**Background**

Podiatrists trim thick, hard toenails all day, often on patients whose skin is easily hurt. Single-pivot nippers tire the hand. We want compound nail nippers: a one-hand cutter with two pairs of levers, one driving the other, and straight, pointed jaws that can work close to the skin in small bites. They are sold to clinics as a premium instrument. Cutting feel and long life come before cost, but cost still counts.

**Goals**

- With 100 N of squeeze at the middle of the grips, the middle of the edge delivers at least 650 N when half a millimetre of nail is left to cut.
- The cutting edge is at least 12 mm long, and the tips open at least 7 mm.
- Fully open, the tool measures no more than 100 mm across the middle of the grips.
- It opens by itself when the hand eases. Holding it shut takes no more than 10 N at the middle of the grips.
- It can be locked shut and released with one hand. While it is locked, the edges must not press on each other.
- A 200 N squeeze leaves no lasting bend, whether on nail or on empty jaws.
- The edges can be resharpened.

**Constraints**

- Length when shut: 170 mm at most, to suit the clinics' sterilising pouches.
- Mass: 150 g at most.
- It is used wet, washed, oiled, and steam sterilised at 134 °C after every patient.
- Volume: 5,000 a year.
- The maker is a surgical-instrument workshop with skilled hand finishers. Simple dedicated tooling pays at this volume; multi-station press tools do not.

---

**Where the force comes from**

I aim for 700 N at the edge, to have something over the 650 N asked. The edge runs from 7 to 22 mm ahead of the front screw, so it is 15 mm long and its middle is 14.5 mm out. The middle of the grip falls 68.6 mm behind the rear screw. What remains is where to put the link between handle and jaw.

With the screws 25 mm apart, a link midway gives 68.6/12.5 × 12.5/14.5 = 4.7. Even if I use the whole 170 mm and push the grip back 19 mm, that becomes 6.0, or 600 N before losses, which is too little. A handle arm of only 5 mm gives plenty of force, but opening the tips 7 mm then turns each handle about 26° and spreads the grips to 101 mm. I choose 8.5 mm on the handle and 16.5 mm on the jaw. Shut, the ratio is 68.6/8.5 × 16.5/14.5 = 9.2.

Neither pair crosses like scissors. When the grips close, the handles' short front arms spread, push the jaws' tails apart and close the blades. The link pins swing on two different arcs, so the screws are 25 mm apart when shut and about 30.5 mm when open. Nothing may tie them together.

At 100 N each link carries 100 × 68.6/8.5 = 807 N, and the shut edge could see 918 N. The front screw carries the sum, 1.7 kN. Its 4.18 mm shank has 13.7 mm² of section, so the shear is 126 MPa, or twice that at 200 N.

**Joints that are pried as well as sheared**

The flat side of the blades faces the toe, so the edges lie low: 4 mm below mid-thickness at the heel, rising 7° toward the tip. At mid-edge the offset is 3.1 mm, and every cut tries to peel the jaws' lap open with about 918 × 3.1 = 2.8 N·m. A box joint, with one lever passing through the other, resists this well. But it makes three layers of about 3 mm from a 9 mm head, and the outer lever must be closed round its mate by hand. A half lap gives two layers of 4.5 mm and needs only milling and grinding.

The far jaw's lap has a 1 mm root radius and 1.5 mm front corners, because the cut strains it most there. The near jaw's boss is cut back to 3.8 mm radius to clear that root. This leaves a 1 mm seam on the underside, which can hold soil, so brushing it clean is part of the washing tests.

The screw's shank crosses the lap and enters the lower lever by 1.5 mm, so shear and bending stay off the M3.5 × 0.35 thread. It does not bottom. The fitter turns it in until the joint has no shake, then peens the soft end. A further 0.4 mm of room under the shank takes up wear.

At the links, a 2.7 mm tongue on each handle runs in a 2.8 mm fork in the jaw's tail. A hard 3 mm pin is pressed into both cheeks. A shoulder on the tongue meets the end of the tail about 5 mm from the pin and stops the handles at 38°.

**Opening the tool, and sparing the edges**

Leaf springs between the handles would open the tool, but they would not solve another problem. The edges butt on ground lands 0.05 mm high. Over 15 mm that is 0.75 mm², so a 200 N squeeze on empty jaws would put 1,836 N there, or about 2,400 MPa, and crush them. I need a closing stop.

A coil between the handles can carry one. It is 36 mm long when free and only 6.5 mm across, so on tilting ends it needs a guide. I enclose it in a sleeve and a plunger whose round tips rock in sockets in the handles. When latched, the plunger's rim stands 0.55 mm off the sleeve's floor. The edges meet first, the levers spring a little, and then the rim lands. I estimate that the edges then bear about 300 N however hard the squeeze; this needs measuring. The rim is stoned back whenever sharpening sets the edges back.

The coil has 15 active turns of 0.8 mm wire on a 5.7 mm mean diameter, at about 1.3 N/mm. Latched at 17 mm it pushes 1.3 × 19 = 25 N. Wide open it still pushes about 11 N, with 3.1 mm of plunger left in the sleeve.

**Latching without loading the edges**

A flat hook hinged in the end of the near handle catches a pin in the far one. The coil pulls the pin into a 20° undercut, so the hook cannot slip off. Latched, the edges stand 0.1 mm apart at the tips and 0.04 mm at the heels. A light squeeze frees the pin and the thumb folds the hook forward, where a spring washer's friction holds it. A wire loop over both handle ends would be simpler, but it would lie outside, in the palm.

**Steel and making**

The levers are 420 stainless, which hardens and, once passivated, stands steam. The jaws go to 52 HRC for the edge and the handles to 44 HRC. I forge all four. A handle cut from plate would turn more than two thirds of the metal into chips, while 5,000 tools a year pay for simple dies. Forging asks for rounded sections that leave the die. After it come milling, drilling, hardening, and grinding of laps, bores and edges. Inside corners are round for the cutter, and the forks and end slots are open to a slitting saw.

The pivot screws, link pins and plunger are turned from 420, hardened and ground. The sleeve is turned from 303 and left soft, so the sliding pair is unlike and less apt to gall. The latch is laser cut from 2 mm sheet and ground to 1.9 mm. The two rivet pins are 304, which spreads cold. The coil is wound from 301 wire. Only the spring washer, DIN 137 A3, is bought.

**Putting it together**

The sleeve stands in the near handle's socket, then come the coil and plunger. The far handle laps on, squeezing the barrel, and the rear screw holds it. Latch and washer slide into their slot, and both rivet pins go in and are spread. The jaws are lapped and screwed as a separate head, which slides over the tongues and takes the link pins. Last, the screws are set and peened and the edges honed as a pair.

**Against the brief**

The model still lacks one change that I call for below: the lower lap in the jaws.

- Edge force: with half a millimetre of nail left the ratio is 8.9. The coil takes 7 N of the hand's 100 N, and friction at 0.15 on the pins and screws about an eighth of the rest. That leaves about 720 N, or some 680 N if the pried lap rubs too. The latter is only 5% over the 650 N asked, on a guessed friction, so this isn't shown until it is measured. If it falls short, the handle's 8.5 mm arm must shorten. On fully shut edges the stop holds the force far lower, on purpose.
- Edge length: 15 mm against 12, met. Tip opening: 2 × 22 × sin 11.3° = 8.6 mm against 7, met.
- Open span at mid-grip: 2 × (68.6 × sin 19° + 23.2 × cos 19°) = 89 mm against 100, met.
- Force to hold shut: 25 × 18.5/68.6 = 6.7 N against 10, met by calculation. Self-opening: wide open, the coil still gives 11 × 13.6/68.6 = 2.2 N at the grips; whether that beats the friction of the set joints is to be tried.
- One-hand latch: to be tried in gloves. Edges apart when latched: as drawn, by 0.04 mm at the heels, but the link bores' position tolerance is 0.03 mm. The stack must be worked out, and the hook's undercut stoned on any tool whose edges touch.
- 200 N squeeze: missed on nail by calculation, to be tested on empty jaws. I expect the skin of the far jaw's lap root to yield very slightly on nail: 2 × 860 = 1,720 MPa, where 420 at 52 HRC yields near 1,500 MPa. Before release the jaws' lap must sit lower, to give the far jaw more than 4.5 mm; how much is to be worked out, as the near jaw and its thread lose the same. On empty jaws up to 200 × 68.6/18.5 = 740 N goes through the barrel, whose floors are only 0.7 mm thick at their thinnest. Their bending must be calculated before release, above all in the soft sleeve, and the floors thickened if they would yield.
- Resharpening: met, as the faces behind the heels stand 0.3 mm back to leave room, if the stop is stoned back too.
- Length: 22 + 25 + 104 = 151 mm against 170, met.
- Mass: 146 g by calculation against 150, not yet sure. Most of it is in the handles, with their grips up to 12.4 mm high, a height I keep for the palm. With solid grips I estimate 165 g, which is 15 g too much, so a round-ended groove 52 × 6 × 4 mm is milled along the inner face of each, ending short of where the folded latch rests. The two take out 2.4 cm³, or 19 g, but add a place to brush clean. At 200 N the grooved handle bears about 270 MPa, far below its yield. Forgings can vary by the 4 g in hand, so samples must be weighed, and the dies or the groove corrected if any is over.
- Steam and washing: the steels suit it, but the barrel is nearly closed, and soil left inside could infect the next patient. Sleeve and plunger are therefore cross-drilled at their blind ends, 1.5 mm wide, to let water and steam through. The sleeve's hole starts only 0.05 mm above the floor where the rim lands, as the latched plunger covers all but the last 0.55 mm of the bore; 0.5 mm of the hole then stays open. The coil's seat lies 0.6 mm deeper and can still hold a drop, so cleaning and drying must be tested.
- Cost: not costed; dies, grinding and hand fitting must be priced for 5,000 a year before release.

The weak spot in long use is the far jaw's lap root. I estimate 860 MPa there at 100 N of hand force, not far under the steel's fatigue limit, so first samples must be cycled.

design.py (build123d, millimetres) builds the pieces and their assembly, and ends with product, the parts list, where each made piece names the folder of its shop programs. Its other words: bodies: what moves as one, the first standing still; joins: how the copies of a body hold; joints: a tree, each at 0 in the pose drawn; after: joints that move first; holds_by: the pair that keeps a setting, or hand, or load; flexible: thin and springy; stops: copies that meet at the end of a range; loops: pins that close a linkage; springs: their two ends; order: each copy with the way it comes from, and how far; show: about six seconds of the product at work; stands: false if it is held, hung or bolted down; set: formed after fitting; along: threaded on before the wire is fixed; yearly: how many are made in a year; spec: the ratings, loads, sizes and flows of such a product; tolerances: datums, sizes and fits that matter, by piece.

FILE: design.py
"""Double-action nail nipper with barrel spring and end latch, shut and latched."""
from functools import cache
from math import asin, degrees, radians, sin, sqrt, tan

from build123d import *


# The four levers. Each is drawn round its screw, with z = 0 in the middle of its thickness.
FAR, NEAR = 1, -1  # the side a lever lies on; the far levers are uppermost in the laps
THICK = 9
SCREW_SPAN = 25
BOSS_R, KNUCKLE_R = 4.7, 3.5
SEAM = 0.1  # gap round bosses and knuckles
NOTCH_R = 1.1  # inside corners are round
JAW_LINK = Vector(16.5, 12)  # link pin, from the front screw, for 9 to 1 between mid-grip and mid-edge
HANDLE_LINK = JAW_LINK - Vector(SCREW_SPAN, 0)
SQUEEZE, OPEN, FOLD = -0.5, 38, 71.8  # degrees from the latched pose: the edges meet, wide open, latch folded
JAW_SHUT, JAW_OPEN = (degrees(asin(JAW_LINK.Y / JAW_LINK.length) - asin(HANDLE_LINK.rotate(Axis.Z, a / 2).Y / JAW_LINK.length)) for a in (SQUEEZE, OPEN))
SLOT, TONGUE = 2.8, 2.7
FLOOR, FLOOR_ANGLE = 3.8, 155  # distance and direction from the link pin to the floor of the slit
KNUCKLE_SWING = OPEN / 2 + JAW_OPEN  # here the tongue's shoulder meets the end of the jaw's tail
FORK_SLITS = [(JAW_LINK + Vector(FLOOR, 0).rotate(Axis.Z, FLOOR_ANGLE), FLOOR_ANGLE, SLOT), (Vector(18.6, 16), 125, SLOT)]  # the second runs on along the tail
SAW_D, SAW_RUN = 32, 17  # slitting saw, and the straight length of its cuts
PIN_D, PRESS = 3, 0.015  # the hard link pins are so much larger than the bores of the forks
LINK_D = PIN_D + PRESS
SINK, CAP = 0.4, 0.4  # on the underside, rivets and screws are spread into a countersink and a cap
NECK_Z = THICK / 2 - SINK
RUN = 0.02  # play of the ground pivots
LAP_Z = 0  # the ground laps bear on each other here
ROOT_R = {FAR: 1, NEAR: 0.3}  # the jaws' laps are rounded at the root
BLEND_R = 1.5  # front corners of the far jaw's boss and room, where a cut strains it most; round
JAW_LAPS = {FAR: (BOSS_R, BOSS_R + SEAM, BLEND_R, ROOT_R[FAR]),  # radii of boss, room, their front corners and the root
            NEAR: (BOSS_R + SEAM - ROOT_R[FAR], BOSS_R + ROOT_R[NEAR], NOTCH_R, ROOT_R[NEAR])}

# Jaws. They meet on their edges only, tips first, so that the shut pair can be honed flush by hand.
TIP_X, HEEL_X = -22, -7  # ends of the cutting edge
HEEL_GAP, RELIEF = 0.005, 0.3  # each heel stands back so far, and the face behind it
TIP, HEEL = (Vector(*at).rotate(Axis.Z, JAW_SHUT) for at in ((TIP_X, 0), (HEEL_X, HEEL_GAP)))
BLADE_BACK = [(TIP.X, 1), (-12, 6.6), (0, 8)]  # before it is rounded
TAIL_BACK = [BLADE_BACK[-1], (7, 12.2), (13.2, 17.2)]
WAIST_R, BACK_R = 15, 1
TAIL_INNER = [(14.3, 6.8), (1, RELIEF), (HEEL_X + 1.5 * RELIEF, RELIEF)]
# The rounded blade. Rows: x, back, underside, ridge, radius of the rims, radius of the back
BLADE_ROWS = [
    (TIP.X, 0.45, -2.25, -1.95, 0.1, 0.5),
    (-21, 1.55, -2.38, -1.58, 0.25, 1.2),
    (-19, 3.05, -2.65, -0.8, 0.45, 2.6),
    (-15.5, 4.9, -3.1, 0.55, 0.7, 5),
    (-11, 6.55, -3.7, 2.15, 0.9, 9),
    (-6.5, 7.5, -4.3, 3.6, 1.05, 14),
    (-2, 8.1, -4.9, 5, 1.2, 20),
    (2.5, 10.4, -5.5, 6.3, 1.3, 26),
]
RAKE, HEEL_Z = 7, -4  # the edge rises toward the tip
BLADE = Plane((HEEL_X, 0, HEEL_Z)).rotated((0, RAKE, 0))
EDGE_ANGLE, LAND = 28, 0.05  # angle of the bevel, and height of the ground lands that butt
BEVEL_W = 1.5
HOLLOW_ANGLE, HOLLOW_SWEEP, HOLLOW_R = 50, 12, 4
RUN_OUT = 2.35  # over this length the bevel narrows into the round end of the hollow
BEVEL = BLADE.location * Pos(0, (TIP.Y + HEEL.Y) / 2, LAND) * Rot(X=EDGE_ANGLE)
HOLLOW = BEVEL * Pos(-RUN_OUT, BEVEL_W) * Rot(X=HOLLOW_ANGLE - EDGE_ANGLE) * Rot(Z=HOLLOW_SWEEP)

# Handles. Rows: x, inner face, back, height, radius at the back, radius at the inner face
HANDLE_ROWS = [
    (-13, -6, 20.4, 11, 2.5, 0.8),
    (-8.5, -6, 17.9, 11, 2.5, 0.8),
    (-3, -6, 15.3, 11, 2.5, 0.8),
    (3, -5.5, 15.5, 11, 2.6, 0.8),
    (9, -3.5, 17.4, 10.6, 2.6, 0.8),
    (15, 0, 18.4, 10, 2.4, 0.8),
    (21, 3.6, 17.7, 9.4, 2.2, 0.8),
    (27, 6.6, 15.8, 8.9, 2, 0.8),
    (33, 8.8, 15.7, 8.9, 2.1, 0.8),
    (41, 11.5, 17.9, 10, 2.5, 0.8),
    (51, 14.1, 20.5, 11.4, 3, 0.8),
    (62, 16.1, 22.6, 12.3, 3.4, 0.8),
    (73, 16.8, 23.4, 12.4, 3.5, 0.8),
    (83, 16.3, 22.6, 11.6, 3.4, 0.8),
    (90, 15, 21.2, 10.4, 3.1, 0.8),
    (94.5, 13, 19.8, 9.5, 2.9, 1),
    (97.5, 10.6, 18.6, 9.1, 2.7, 1.4),
    (100, 10, 17.5, THICK, 2.6, 1.6),
    (102, 10.6, 16.6, 8.9, 2.4, 1.6),
    (103.4, 11.7, 15.8, 7.6, 1.9, 1.3),
    (104.2, 13, 15, 4.5, 0.9, 0.8),
]
CROWN_R = 14
FACED_TO = 30  # the flat faces of the head have run out here
NOSE_ANGLE, HORN_ANGLE = 77, 262  # the socket of the knuckle ends at these angles
TAIL_ANGLE = Vector(1, 0).get_signed_angle(Vector(TAIL_BACK[-1]) - JAW_LINK, Vector(0, 0, 1))
STOP_R, STOP_ANGLE = 5.4, TAIL_ANGLE - KNUCKLE_SWING  # the tongue's shoulder, which is the opening stop
NOSE_INNER = [(-11.2, 9.8), (-9.3, 7), (-1, 0.5)]
WINDOW_X, WINDOW_Y, WINDOW_R, WINDOW_CHAMFER = 18, 1.5, 10.2, 0.6
EYE = Vector(100, 13.2)  # latch pin and catch pin
WASHER_D, WASHER_HOLE, WASHER_T, WASHER_FREE = 6, 3.2, 0.4, 0.8  # curved spring washer to DIN 137 A3 under the latch
LATCH_T, WASHER_ROOM = 1.9, 0.5
LATCH_HEEL = [Vector(-1.5, -4.5), (0.5, -4.1)]  # from the latch pin: the heel that stops the latch upright
END_SLOT = LATCH_T + WASHER_ROOM
# The near handle is sawn twice, for the folded latch and for its heel
END_SLITS = {FAR: [(Vector(98, 19.7), 107, END_SLOT)],
             NEAR: [(Vector(EYE.X + LATCH_HEEL[0].X, 16.4, -WASHER_ROOM / 2), angle, END_SLOT) for angle in (98, 180)]}
GRIP_X, GRIP_PITCH, GRIP_COUNT = 43, 2.7, 19
GRIP_HALF, GROOVE, FLANK = 5.6, 0.5, 1.3
TROUGH_ENDS, TROUGH_W = (30, 82), 6  # milled into the inner face to lighten the grip; the folded latch rests beyond it
TROUGH_AXIS, TROUGH_R = (74.8, -95.6), 116.2  # its floor is an arc, about 4 below the inner face

# Pivot screws. Nothing bottoms: each is turned in until its joint has no shake, then its soft end is peened.
HEAD_D, HEAD_H, DOME, RECESS_D = 5.5, 1, 0.6, 5.7
PIVOT_D, PILOT = 4.2, 1.5  # the shank sits so deep in the lower lap, without play, and keeps shear and bending off the thread
THREAD, PITCH = 3.5, 0.35  # M3.5 x 0.35
UNDERCUT_D, UNDERCUT_R = 3, 0.5  # fully rounded, behind the thread
TAKE_UP, HEAD_PLAY = 0.4, 0.01  # room under the shank to take up wear, and the play as set
DRIVER_W, DRIVER_DEPTH = 0.8, 1.1  # slot for a 0.8 screwdriver to ISO 2380
SLOT_TURNS = 108, 75  # how the front and rear slots stand
HEAD_Z, SHANK_Z, SHANK_D = THICK / 2 - HEAD_H, LAP_Z - PILOT, PIVOT_D - RUN
RECESS_Z, THREAD_Z = HEAD_Z - HEAD_PLAY, SHANK_Z - TAKE_UP

# Barrel. Steps and bores: diameter, and how far its end or floor is from the centre of the round tip
SOCKET_X = 18.5
BALL_D, SOCKET_D, BALL_Y = 3, 3.7, 12  # the sockets' depth is held to 0.05, gauged over a ball
DRILL_POINT = 118
SOCKET_END = BALL_Y + BALL_D / 2 / sin(radians(DRILL_POINT / 2))
SOCKET_CONE = SOCKET_D / 2 / tan(radians(DRILL_POINT / 2))
BORE_D, BORE_FLOOR, BORE_PLAY = 8, 4.1, 0.04
POCKET_D, POCKET_FLOOR = 6.7, 3.5
# The closing stop: after the edges have met the levers spring, and the plunger's rim lands on the sleeve's floor.
# The edges then bear about 300 N, however hard the squeeze; the rim is stoned back when they are sharpened.
STOP_GAP = 0.55  # while latched
SLEEVE_STEPS = [(BALL_D, 1.7), (5.2, 2.8), (BORE_D, 3.4), (9.2, 9.4), (10.2, 18.5)]
PLUNGER_STEPS = [*SLEEVE_STEPS[:2], (BORE_D - BORE_PLAY, 2 * BALL_Y - BORE_FLOOR - STOP_GAP)]
COIL_D, WIRE, COILS, COIL_FREE = 6.5, 0.8, 15, 36
COIL_FITTED = 2 * (BALL_Y - POCKET_FLOOR)
VENT_D, VENT_LIFT = 1.5, 0.05  # cross-drilled at the blind ends for water and steam, just clear of the floor
BREAK = 0.3

# Latch, drawn round its pin
LATCH_EYE_R, LATCH_R = 3.1, 0.5
LATCH_BORE = PIN_D + 0.05  # free on its rivet, even if that swells
LATCH_FRONT = [(-2.8, 0), (-4.4, 7.6), (-7.8, 14.3)]  # up to the thumb spur
LATCH_NECK = (-4.4, 20)
LATCH_REAR = [(1.8, 23.5), (0.4, 14), (2.4, 0)]
HOOK_ANGLE, LEAD_IN = 20, 32  # the undercut draws the catch pin in; the sloping top lets it push an upright latch aside
HOOK_BACK, HOOK_NOSE, HOOK_T = -2.6, 1.5, 0.7  # ends of the undercut from where the pin bears, and height of the nose
HOOK_R, LEAD_L, LATCH_TOP_R = 0.3, 6.7, 1.2

MID = max(row[3] for row in HANDLE_ROWS) / 2


def polar(radius, angle):
    return Vector(radius, 0).rotate(Axis.Z, angle)


def corners_on(sketch, centre, radius):
    return sketch.vertices().filter_by(lambda v: abs((Vector(v) - centre).length - radius) < 1e-4)


def handed(shape, side):
    return shape if side == FAR else shape.mirror(Plane.XZ)


def slit(middle, angle, width):
    """What the saw takes out: its floor passes through middle, square to that angle."""
    with BuildPart() as cut:
        with BuildSketch(Plane(middle - polar(SAW_D / 2, angle))):
            SlotCenterToCenter(SAW_RUN, SAW_D, rotation=angle - 90)
        extrude(amount=width / 2, both=True)
    return cut.part


def rivet_hole():
    """Countersunk at both ends."""
    r = PIN_D / 2
    with BuildPart() as hole:
        with BuildSketch(Plane.XZ):
            Polygon((0, 0), (r, 0), (r, NECK_Z), (r + 1, NECK_Z + 1), (0, NECK_Z + 1), align=None)
            mirror(about=Plane.XZ)
        revolve()
    return hole.part


def lap_root(boss, room, side, radius):
    """The fillet between a lap's face and the wall of its room."""
    away, zone = (0, 0, -side), 2 * BOSS_R + 3 * NOTCH_R
    with BuildPart() as root:
        with BuildSketch(Plane.XY.offset(LAP_Z)):
            Circle(zone)
        extrude(amount=-radius, dir=away)
        with BuildSketch(Plane.XY.offset(LAP_Z)):
            add(room)
            Rectangle(zone, zone, mode=Mode.INTERSECT)
        extrude(amount=2 * radius, dir=away)
        fillet(root.faces().filter_by(lambda f: f.inner_wires())[0].inner_wires()[0].edges(), radius)
        extrude(boss, radius, dir=away, mode=Mode.INTERSECT)
    return root.part


def half_lap(plan, side, height, boss_r=BOSS_R, room_r=BOSS_R + SEAM, corner_r=NOTCH_R, root_r=0):
    """A lever of that outline: one half carries the boss, the other has room for its partner's."""
    lap = Plane.XY.offset(LAP_Z)
    with BuildPart() as lever:
        with BuildSketch(lap) as boss:
            add(handed(plan, side))
            Circle(boss_r)
            for end, radius in ((0, corner_r), (-1, NOTCH_R)):
                fillet(corners_on(boss, Vector(), boss_r).sort_by(Axis.X)[end], radius)
        extrude(amount=side * height / 2 - lap.origin.Z)
        with BuildSketch(lap) as room:
            add(handed(plan, side))
            Circle(room_r, mode=Mode.SUBTRACT)
            fillet(corners_on(room, Vector(), room_r).sort_by(lambda v: abs(v.Y))[0], corner_r)
        extrude(amount=-side * height / 2 - lap.origin.Z)
        if root_r:
            add(lap_root(boss.sketch, room.sketch, side, root_r))
        if side == FAR:
            with Locations((0, 0, THICK / 2)):
                CounterBoreHole(PIVOT_D / 2, RECESS_D / 2, THICK / 2 - RECESS_Z)
        else:
            with Locations(lap):
                Hole(SHANK_D / 2, LAP_Z - THREAD_Z)
            with Locations(-Plane.XY.offset(-THICK / 2)):
                CounterSinkHole(THREAD / 2, THREAD / 2 + SINK, counter_sink_angle=90)
    return lever.part


def jaw_plan():
    with BuildSketch() as plan:
        with BuildLine():
            ThreePointArc(BLADE_BACK)
            ThreePointArc(TAIL_BACK)
            Polyline(TAIL_BACK[-1], JAW_LINK, *TAIL_INNER, HEEL, TIP, BLADE_BACK[0])
        make_face()
        fillet(plan.vertices().sort_by_distance(TAIL_BACK[0])[0], WAIST_R)
        with Locations(JAW_LINK):
            Circle(KNUCKLE_R)
        fillet(corners_on(plan, JAW_LINK, KNUCKLE_R), NOTCH_R)
    return plan.sketch


def back_arcs(shape):
    return shape.edges().filter_by(GeomType.CIRCLE).filter_by(lambda e: e.radius > 2 * BOSS_R)


def crowned(x, inner, back, high, back_r, inner_r, crown_r=CROWN_R):
    """A section of a blade or handle, with a convex back."""
    edge = back - crown_r + sqrt(crown_r**2 - high**2 / 4)
    with BuildSketch(Plane.YZ.offset(x)) as section:
        with BuildLine():
            ThreePointArc((edge, -high / 2), (back, 0), (edge, high / 2))
            Polyline((edge, high / 2), (inner, high / 2), (inner, -high / 2), (edge, -high / 2))
        make_face()
        fillet(section.vertices().group_by(Axis.X)[-1], back_r)
        fillet(section.vertices().group_by(Axis.X)[0], inner_r)
    return section.sketch


def blade_body():
    with BuildPart() as blade:
        loft([Pos(Z=(low + top) / 2) * crowned(x, -THICK, back, top - low, r, r, crown_r) for x, back, low, top, r, crown_r in BLADE_ROWS])
    return blade.part


def jaw(side):
    with BuildPart() as hollow:
        with BuildSketch(HOLLOW * Plane.XZ.location), Locations((HOLLOW_R, 0)):
            RectangleRounded(3 * THICK, 2 * THICK, HOLLOW_R, align=(Align.MAX, Align.MIN))
        extrude(amount=2 * THICK, both=True)
        split(bisect_by=Plane(BEVEL))
    with BuildPart() as waste:
        with Locations((BLADE_ROWS[-1][0], 0)):
            Box(3 * THICK, 3 * THICK, 2 * THICK, align=(Align.MAX, Align.CENTER, Align.CENTER))
        add(blade_body(), mode=Mode.SUBTRACT)
        add([slit(*cut) for cut in FORK_SLITS])
        with Locations(JAW_LINK):
            Cylinder(PIN_D / 2, THICK)
    with BuildPart() as piece:
        add(half_lap(jaw_plan(), side, THICK, *JAW_LAPS[side]))
        fillet(back_arcs(piece), BACK_R)
        add(handed(waste.part, side), mode=Mode.SUBTRACT)
        add(handed(hollow.part, side), mode=Mode.SUBTRACT)
        split(bisect_by=BLADE)
    return piece.part


def make_far_jaw():
    return jaw(FAR)


def make_near_jaw():
    return jaw(NEAR)


def faired(rows):
    """The rows with one more between each two, on the curve through their neighbours."""
    ends = [[3 * a - 3 * b + c for a, b, c in zip(*three)] for three in (rows[:3], rows[:-4:-1])]
    run, out = [ends[0], *rows, ends[1]], [rows[0]]
    for k, row in enumerate(rows[1:]):
        out += [[(9 * (b + c) - a - d) / 16 for a, b, c, d in zip(*run[k:k + 4])], row]
    return out


@cache
def handle_bow():
    with BuildPart() as bow:
        loft([crowned(*row) for row in faired(HANDLE_ROWS)])
    return bow.part


@cache
def grip_grooves():
    """Start, middle and end of the floor of each groove: two borders, then the diagonals between them."""
    crown = handle_bow().faces().sort_by_distance((GRIP_X, 3 * CROWN_R))[0]
    first, last = GRIP_X, GRIP_X + GRIP_COUNT * GRIP_PITCH

    def floor(x, z, depth):
        back = crown.find_intersection_points(Axis((x, 0, 0), (0, 1, 0)))[0][0].Y
        return Vector(x, back - CROWN_R + sqrt(CROWN_R**2 - z**2) - depth, z)

    grooves = [[floor(x, z, GROOVE + 0.05) for z in (-GRIP_HALF, 0, GRIP_HALF)] for x in (first, last)]
    for hand, depth in ((1, GROOVE), (-1, GROOVE - 0.05)):
        for k in range(-1, GRIP_COUNT + 1):
            x = first + (k + 0.5) * GRIP_PITCH
            a, b = max(-GRIP_HALF, first - x), min(GRIP_HALF, last - x)
            grooves.append([floor(x + s, hand * s, depth) for s in (a, (a + b) / 2, b)])
    return grooves


def vee(points):
    arc = Edge.make_three_point_arc(*points)
    with BuildPart() as groove:
        with BuildSketch(Plane(arc @ 0, x_dir=arc @ 0 - arc.arc_center, z_dir=arc % 0)):
            Polygon((0, 0), polar(FLANK, -45), polar(FLANK, 45), align=None)
        sweep(path=arc)
    return groove.part


@cache
def handle_blank():
    """What both handles share: the bow with its flat head and its diamond grip."""
    with BuildPart() as blank:
        add(handle_bow())
        with Locations((0, 0, THICK), (0, 0, -THICK)):
            Box(2 * FACED_TO, 2 * FACED_TO, THICK, mode=Mode.SUBTRACT)
        add([vee(points) for points in grip_grooves()], mode=Mode.SUBTRACT)
    return blank.part


def handle_plan():
    shoulder, end, back = HANDLE_LINK + polar(STOP_R, STOP_ANGLE), EYE.X + 10, 2 * EYE.Y
    with BuildSketch() as plan:
        Polygon(HANDLE_LINK, *NOSE_INNER, (end, NOSE_INNER[-1][1]), (end, back), (FACED_TO, back), shoulder, align=None)
        with Locations(HANDLE_LINK):
            Circle(KNUCKLE_R)
        fillet(corners_on(plan, HANDLE_LINK, KNUCKLE_R), NOTCH_R)
        with Locations((WINDOW_X, WINDOW_Y)):
            Circle(WINDOW_R, mode=Mode.SUBTRACT)
    return plan.sketch


def cheek_room():
    with BuildSketch() as room, Locations(HANDLE_LINK):
        Circle(KNUCKLE_R + SEAM)
        Polygon((0, 0), *(polar(15, a) for a in (NOSE_ANGLE, 180, HORN_ANGLE)), align=None)
    return room.sketch


def trough():
    """What is milled out of the inner face of a grip."""
    with BuildPart() as cut:
        with BuildSketch(Plane.XZ), Locations((sum(TROUGH_ENDS) / 2, 0)):
            SlotOverall(TROUGH_ENDS[1] - TROUGH_ENDS[0], TROUGH_W)
        extrude(amount=2 * EYE.Y, both=True)
        with Locations(TROUGH_AXIS):
            Cylinder(TROUGH_R, THICK, mode=Mode.INTERSECT)
    return cut.part


def handle(side):
    with BuildPart() as waste:
        for up in (1, -1):
            extrude(Pos(Z=up * TONGUE / 2) * cheek_room(), up * THICK)
            with Locations(Plane((WINDOW_X, WINDOW_Y), z_dir=(0, 0, up))):  # chamfer of the window
                waist = WINDOW_R + WINDOW_CHAMFER - THICK / 2
                Cone(waist, waist + MID, MID, align=(Align.CENTER, Align.CENTER, Align.MIN))
        with Locations(HANDLE_LINK):
            Cylinder((LINK_D + RUN) / 2, THICK)
        with BuildSketch(Plane((SOCKET_X, 0, 0))):  # socket for the barrel's tip
            Polygon((0, 0), (SOCKET_D / 2, 0), (SOCKET_D / 2, SOCKET_END - SOCKET_CONE), (0, SOCKET_END), align=None)
        revolve(axis=Axis((SOCKET_X, 0, 0), (0, 1, 0)))
        add([slit(*cut) for cut in END_SLITS[side]])
        add(trough())
        with Locations(EYE):
            add(rivet_hole())
    with BuildPart() as piece:
        add(half_lap(handle_plan(), side, 2 * THICK))
        add(handed(waste.part, side), mode=Mode.SUBTRACT)
        add(handle_blank(), rotation=(0 if side == FAR else 180, 0, 0), mode=Mode.INTERSECT)
    return piece.part


def make_far_handle():
    return handle(FAR)


def make_near_handle():
    return handle(NEAR)


def spread_end(d):
    """The lower end of a pin or screw, as it is set."""
    with BuildPart() as end:
        with BuildSketch(Plane.XZ):
            with BuildLine():
                cap = TangentArc((0, -THICK / 2 - CAP), (d / 2 + SINK, -THICK / 2), tangent=(1, 0))
                Polyline(cap @ 1, (d / 2, -NECK_Z), (0, -NECK_Z), cap @ 0)
            make_face()
        revolve()
    return end.part


def make_pivot_screw():
    """z is that of the levers."""
    r, lead, top = SHANK_D / 2, UNDERCUT_D / 2 + UNDERCUT_R, THICK / 2 + DOME
    with BuildPart() as screw:
        with BuildSketch(Plane.XZ):
            with BuildLine():
                dome = TangentArc((0, top), (HEAD_D / 2, THICK / 2), tangent=(1, 0))
                Polyline(dome @ 0, (0, -NECK_Z), (THREAD / 2, -NECK_Z), (THREAD / 2, SHANK_Z), (lead, SHANK_Z), (r, SHANK_Z + r - lead),
                         (r, HEAD_Z), (HEAD_D / 2, HEAD_Z), dome @ 1)
            make_face()
            with Locations((lead, SHANK_Z - UNDERCUT_R)):
                Circle(UNDERCUT_R, mode=Mode.SUBTRACT)
        revolve()
        add(spread_end(THREAD))
        with Locations((0, 0, top)):
            Box(2 * HEAD_D, DRIVER_W, 2 * DRIVER_DEPTH, mode=Mode.SUBTRACT)
    return screw.part


def make_link_pin():
    with BuildPart() as pin:
        Cylinder(LINK_D / 2, THICK)
        chamfer(pin.edges().sort_by(Axis.Z)[0], BREAK)
    return pin.part

def make_rivet_pin():
    """Latch pin and catch pin, with a flush countersunk head."""
    r = PIN_D / 2
    with BuildPart() as pin:
        with BuildSketch(Plane.XZ):
            Polygon((0, -NECK_Z), (r, -NECK_Z), (r, NECK_Z), (r + SINK, THICK / 2), (0, THICK / 2), align=None)
        revolve()
        add(spread_end(PIN_D))
    return pin.part


def stepped_cup(steps, *bores):
    with BuildPart() as cup:
        Sphere(BALL_D / 2)
        split(bisect_by=Plane.XY, keep=Keep.BOTTOM)
        start = 0
        for d, end in steps:
            with BuildSketch(Plane.XY.offset(start)):
                Circle(d / 2)
            extrude(amount=end - start)
            if start:
                chamfer(cup.edges().filter_by_position(Axis.Z, start - 0.01, start + 0.01).sort_by(SortBy.LENGTH)[-1], BREAK)
            start = end
        with Locations((0, 0, start)):
            for d, floor in bores:
                Hole(d / 2, start - floor)
        rims = cup.edges().group_by(Axis.Z)[-1].filter_by(lambda e: e.radius > POCKET_D / 2 + BREAK)
        chamfer(rims, BREAK)
        with Locations((0, 0, bores[-1][1] + VENT_LIFT + VENT_D / 2)):
            Cylinder(VENT_D / 2, 2 * BORE_D, rotation=(90, 0, 0), mode=Mode.SUBTRACT)
    return cup.part


def make_barrel_sleeve():
    return stepped_cup(SLEEVE_STEPS, (POCKET_D, POCKET_FLOOR), (BORE_D, BORE_FLOOR))


def make_barrel_plunger():
    return stepped_cup(PLUNGER_STEPS, (POCKET_D, POCKET_FLOOR))


def make_coil_spring():
    with BuildPart() as coil:
        with BuildSketch():
            Circle(COIL_D / 2)
            Circle(COIL_D / 2 - WIRE, mode=Mode.SUBTRACT)
        extrude(amount=COIL_FITTED)
    return coil.part

def make_latch():
    bearing = Vector(0, 2 * EYE.Y) + polar(PIN_D / 2, 90 - HOOK_ANGLE)
    throat, nose = (bearing + polar(along, -HOOK_ANGLE) for along in (HOOK_BACK, HOOK_NOSE))
    brow = nose + Vector(0, HOOK_T)
    top = brow - polar(LEAD_L, -LEAD_IN)
    with BuildPart() as latch:
        with BuildSketch() as plan:
            with BuildLine():
                ThreePointArc(LATCH_FRONT)
                TangentArc(LATCH_NECK, LATCH_FRONT[-1], tangent=Vector(LATCH_NECK) - top)
                Polyline(LATCH_NECK, top, brow, nose, throat, (throat.X, LATCH_REAR[0][1]), LATCH_REAR[0])
                ThreePointArc(LATCH_REAR)
                Line(LATCH_REAR[-1], LATCH_FRONT[0])
            make_face()
            Circle(LATCH_EYE_R)
            Polygon((LATCH_HEEL[0].X, 0), *LATCH_HEEL, polar(LATCH_EYE_R, -15), align=None)
            corners = plan.vertices().sort_by(Axis.Y)
            fillet(corners[:-1].sort_by_distance(nose)[2:], LATCH_R)
            fillet(plan.vertices().sort_by_distance(nose)[:2], HOOK_R)
            fillet(plan.vertices().sort_by_distance(top)[0], LATCH_TOP_R)
            Circle(LATCH_BORE / 2, mode=Mode.SUBTRACT)
        extrude(amount=LATCH_T / 2, both=True)
    return latch.part


def make_spring_washer():
    """At its free height, which the latch presses down to the washer's room."""
    rise = WASHER_FREE - WASHER_T
    r = (WASHER_D**2 / 4 + rise**2) / (2 * rise)
    with BuildPart() as washer:
        with BuildSketch(Plane.XZ), Locations((0, r)):
            Circle(r)
            Circle(r - WASHER_T, mode=Mode.SUBTRACT)
        extrude(amount=WASHER_D, both=True)
        Cylinder(WASHER_D / 2, WASHER_D, mode=Mode.INTERSECT)
        Hole(WASHER_HOLE / 2)
    return washer.part


FRONT, REAR = (0, 0, MID), (SCREW_SPAN, 0, MID)
LINKS = {side: (JAW_LINK.X, side * JAW_LINK.Y, MID) for side in (NEAR, FAR)}
EYES = {side: (SCREW_SPAN + EYE.X, side * EYE.Y, MID) for side in (NEAR, FAR)}
BARREL_X = SCREW_SPAN + SOCKET_X
BALLS = {side: (BARREL_X, side * BALL_Y, MID) for side in (NEAR, FAR)}
COIL_ENDS = [(BARREL_X, POCKET_FLOOR - BALL_Y, MID), (BARREL_X, BALL_Y - POCKET_FLOOR, MID)]

if __name__ == "__main__":
    screw, pin, rivet = make_pivot_screw(), make_link_pin(), make_rivet_pin()
    assembly = Compound(children=[
        Location(REAR) * make_near_handle(),  # Near handle-1
        Location(REAR) * make_far_handle(),  # Far handle-1
        Location(FRONT) * make_near_jaw(),  # Near jaw-1
        Location(FRONT) * make_far_jaw(),  # Far jaw-1
        *[Location(at, (0, 0, turn)) * screw for at, turn in zip((FRONT, REAR), SLOT_TURNS)],  # Pivot screw
        *[Location(at) * pin for at in LINKS.values()],  # Link pin
        *[Location(at) * rivet for at in EYES.values()],  # Rivet pin
        Location(EYES[NEAR]) * make_latch(),  # Latch-1
        Location(EYES[NEAR]) * Pos(Z=-LATCH_T / 2 - WASHER_ROOM) * make_spring_washer(),  # Spring washer-1
        Location(BALLS[NEAR], (-90, 0, 0)) * make_barrel_sleeve(),  # Barrel sleeve-1
        Location(BALLS[FAR], (90, 0, 0)) * make_barrel_plunger(),  # Barrel plunger-1
        Location(COIL_ENDS[0], (-90, 0, 0)) * make_coil_spring(),  # Coil spring-1
    ])


def fit(at, size, **more):
    return {"at": list(at), "size": size, "ra": 0.4, **more}


def face_fit(at, place, side=FAR):
    x, y, z = at
    return {"at": [x, side * y, z], "place": place}


def bore_fits(at, side, size, levels=(-THICK / 3, THICK / 3)):
    return [fit((at.X, side * at.Y, z), size, position=0.03) for z in levels]


def lever_fits(side, link, width, stop_angle, *more):
    """From the lap's face and the pivot: the faces of fork or tongue, the opening stop, and the flat sides, which set the rivets' stock."""
    lap, pivot = [BOSS_R - 1, 0, LAP_Z], [0, 0, LAP_Z + side]
    faces = [face_fit((link.X + PIN_D, link.Y, up * width / 2), 0.02, side) for up in (1, -1)]
    sides = [face_fit((BOSS_R, BOSS_R, up * THICK / 2), 0.03, side) for up in (1, -1)]
    stop = face_fit(link + polar(STOP_R - BREAK, stop_angle), 0.05, side)
    return {"general": "ISO 2768-mK", "datums": [lap, pivot], "features": [fit(pivot, "H6"), *faces, stop, *sides, *more]}


def jaw_fits(side):
    """The flat, the bevel and the land make the edge; at their limits 0.02 of the land is left."""
    middle = (TIP + HEEL) / 2 - Vector(HEEL_X, 0)
    flat, land = (face_fit(BLADE.from_local_coords(middle + at), 0.01, side) for at in ((0, BEVEL_W), (0, 0, LAND / 2)))
    bevel = face_fit((BEVEL * Pos(middle.X, BEVEL_W / 2)).position, 0.015, side)
    return lever_fits(side, JAW_LINK, SLOT, TAIL_ANGLE, *bore_fits(JAW_LINK, side, "H6"), flat, bevel, land)


def handle_fits(side):
    middle, _, width = END_SLITS[side][-1]
    slot = [(EYE.X + PIN_D - 1, EYE.Y, middle.Z + up * width / 2) for up in (1, -1)]
    latch = [face_fit(at, 0.03, side) for at in (*slot, middle + Vector(0, 1)) if side == NEAR]
    return lever_fits(side, HANDLE_LINK, TONGUE, STOP_ANGLE, *bore_fits(HANDLE_LINK, side, "H7", [0]), *bore_fits(EYE, side, "H7"), *latch)


UP, DOWN, ACROSS = [0, 0, 1], [0, 0, -1], [0, 1, 0]
STEEL = {"material": "stainless steel 420", "finish": "satin stainless steel"}
FINE_THREAD = {"d": THREAD, "pitch": PITCH, "from": [0, 0, THREAD_Z], "to": [0, 0, -THICK / 2]}
TAPPED = [{"male": False, **FINE_THREAD}]
UNLATCHED = {"after": {"latch": FOLD}}
product = {
    "name": "Double-action nail nipper",
    "yearly": 5000,
    "pieces": {
        "Near handle": {"folder": "near_handle", **STEEL, "threads": TAPPED},
        "Far handle": {"folder": "far_handle", **STEEL},
        "Near jaw": {"folder": "near_jaw", **STEEL, "threads": TAPPED},
        "Far jaw": {"folder": "far_jaw", **STEEL},
        "Latch": {"folder": "latch", **STEEL},
        "Pivot screw": {"folder": "pivot_screw", **STEEL, "finish": "polished stainless steel", "threads": [{"male": True, **FINE_THREAD}], "set": True},
        "Barrel sleeve": {"folder": "barrel_sleeve", "material": "stainless steel 303", "finish": "polished stainless steel"},
        "Barrel plunger": {"folder": "barrel_plunger", **STEEL, "finish": "polished stainless steel"},
        "Coil spring": {"folder": "coil_spring", "material": "stainless spring steel 301", "finish": "stainless steel"},
        "Link pin": {"folder": "link_pin", **STEEL},
        "Rivet pin": {"folder": "rivet_pin", **STEEL, "material": "stainless steel 304", "set": True},
        "Spring washer": {"bought": f"curved spring washer DIN 137 A{PIN_D}", "material": "stainless spring steel 301", "finish": "stainless steel", "flexible": True},
    },
    "bodies": {
        "near handle": ["Near handle-1", "Pivot screw-2", "Rivet pin-1", "Spring washer-1"],
        "far handle": ["Far handle-1", "Rivet pin-2"],
        "near jaw": ["Near jaw-1", "Pivot screw-1", "Link pin-1"],
        "far jaw": ["Far jaw-1", "Link pin-2"],
        "latch": ["Latch-1"],
        "sleeve": ["Barrel sleeve-1", "Coil spring-1"],
        "plunger": ["Barrel plunger-1"],
    },
    "joins": [["Link pin-1", "Near jaw-1", "press"], ["Link pin-2", "Far jaw-1", "press"],
              ["Rivet pin-1", "Near handle-1", "stake"], ["Rivet pin-2", "Far handle-1", "stake"],
              ["Pivot screw-1", "Near jaw-1", "stake"], ["Pivot screw-2", "Near handle-1", "stake"]],
    "joints": [
        {"name": "handles", "type": "hinge", "on": "near handle", "moves": "far handle", "at": REAR, "axis": UP, "range": [SQUEEZE, OPEN], **UNLATCHED},
        {"name": "knuckle", "type": "hinge", "on": "near handle", "moves": "near jaw", "at": LINKS[NEAR], "axis": UP, "range": [SQUEEZE / 2 + JAW_SHUT, KNUCKLE_SWING], **UNLATCHED},
        {"name": "jaws", "type": "hinge", "on": "near jaw", "moves": "far jaw", "at": FRONT, "axis": DOWN, "range": [2 * JAW_SHUT, 2 * JAW_OPEN], **UNLATCHED},
        {"name": "sleeve tip", "type": "hinge", "on": "near handle", "moves": "sleeve", "at": BALLS[NEAR], "axis": UP, "range": [SQUEEZE / 2, OPEN / 2], **UNLATCHED},
        {"name": "plunger tip", "type": "hinge", "on": "far handle", "moves": "plunger", "at": BALLS[FAR], "axis": DOWN, "range": [SQUEEZE / 2, OPEN / 2], **UNLATCHED},
        {"name": "latch", "type": "hinge", "on": "near handle", "moves": "latch", "at": EYES[NEAR], "axis": UP, "range": [0, FOLD],
         "after": {"handles": SQUEEZE}, "holds_by": ["Spring washer-1", "Latch-1"]},
    ],
    "loops": [{"between": ["far jaw", "far handle"], "at": LINKS[FAR], "axis": UP},
              *[{"between": ["sleeve", "plunger"], "at": at, "axis": UP, "type": "slot", "along": ACROSS} for at in COIL_ENDS]],
    "stops": [{"joint": "handles", "at": SQUEEZE, "between": ["Far jaw-1", "Near jaw-1"]},
              {"joint": "handles", "at": OPEN, "between": ["Far handle-1", "Far jaw-1"]},
              {"joint": "latch", "at": 0, "between": ["Latch-1", "Near handle-1"]},
              {"joint": "latch", "at": FOLD, "between": ["Latch-1", "Near handle-1"]}],
    "springs": [{"copy": "Coil spring-1", "from": ["sleeve", COIL_ENDS[0]], "to": ["plunger", COIL_ENDS[1]]}],
    "order": [
        {"put": ["Near handle-1"]},
        {"put": ["Barrel sleeve-1"], "from": ACROSS, "travel": 20},
        {"put": ["Coil spring-1"], "from": ACROSS, "travel": 20},
        {"put": ["Barrel plunger-1"], "from": ACROSS, "travel": 20},
        {"put": ["Far handle-1"], "from": ACROSS, "travel": 25},
        {"put": ["Pivot screw-2"], "from": UP, "travel": 15},
        {"put": ["Latch-1"], "from": [1, 0, 0], "travel": 20},
        {"put": ["Spring washer-1"], "from": [1, 0, 0], "travel": 20},
        {"put": ["Rivet pin-1", "Rivet pin-2"], "from": UP, "travel": 15},
        {"group": "head", "steps": [{"put": ["Near jaw-1"]}, {"put": ["Far jaw-1"], "from": UP, "travel": 15}, {"put": ["Pivot screw-1"], "from": UP, "travel": 15}]},
        {"put": ["@head"], "from": [-1, 0, 0], "travel": 20},
        {"put": ["Link pin-1", "Link pin-2"], "from": UP, "travel": 15},
    ],
    "show": [{"move": {"handles": SQUEEZE}, "seconds": 0.3}, {"move": {"latch": FOLD}, "seconds": 0.8},
             *[{"move": {"handles": angle}, "seconds": 1} for angle in (OPEN, SQUEEZE, OPEN, SQUEEZE)],
             {"move": {"latch": 0}, "seconds": 0.8}, {"move": {"handles": 0}, "seconds": 0.3}],
    "stands": False,
    "tolerances": {
        "Near jaw": jaw_fits(NEAR), "Far jaw": jaw_fits(FAR), "Near handle": handle_fits(NEAR), "Far handle": handle_fits(FAR),
        "Pivot screw": {"datums": [[(PIVOT_D + HEAD_D) / 4, 0, HEAD_Z], [SHANK_D / 2, 0, LAP_Z]], "features": [fit((SHANK_D / 2, 0, LAP_Z), "h5")]},
        "Link pin": {"general": "ISO 2768-fH", "features": [fit((LINK_D / 2, 0, 0), "h5")]},
        "Rivet pin": {"general": "ISO 2768-fH", "features": [fit((PIN_D / 2, 0, 0), "h6")]},
        "Latch": {"datums": [[0, EYE.Y, LATCH_T / 2], [0, 0, 0]],
                  "features": [fit((0, 0, 0), "H8"), face_fit((0, EYE.Y, -LATCH_T / 2), 0.02), face_fit(LATCH_HEEL[0] + Vector(0, 1), 0.02)]},
        "Barrel sleeve": {"features": [fit((BORE_D / 2, 0, BALL_Y), "H8", ra=1.6), face_fit(((BORE_D + POCKET_D) / 4, 0, BORE_FLOOR), 0.03)]},
        "Barrel plunger": {"features": [fit(((BORE_D - BORE_PLAY) / 2, 0, BALL_Y), "h7"), face_fit(((POCKET_D + BREAK) / 2, 0, PLUNGER_STEPS[-1][1]), 0.02)]},
    },
    "spec": {"size": [152, None, None], "grams": 150, "use": "held, wet", "celsius": [0, 134],
             "work": [{"drive": "handles", "by": "hand", "out": "jaws", "travel": 20, "newtons": -700 * (TIP_X + HEEL_X) / 2}],  # N mm: 700 N at mid-edge
             "loads": [{"joint": "handles", "newtons": 200}]},
}
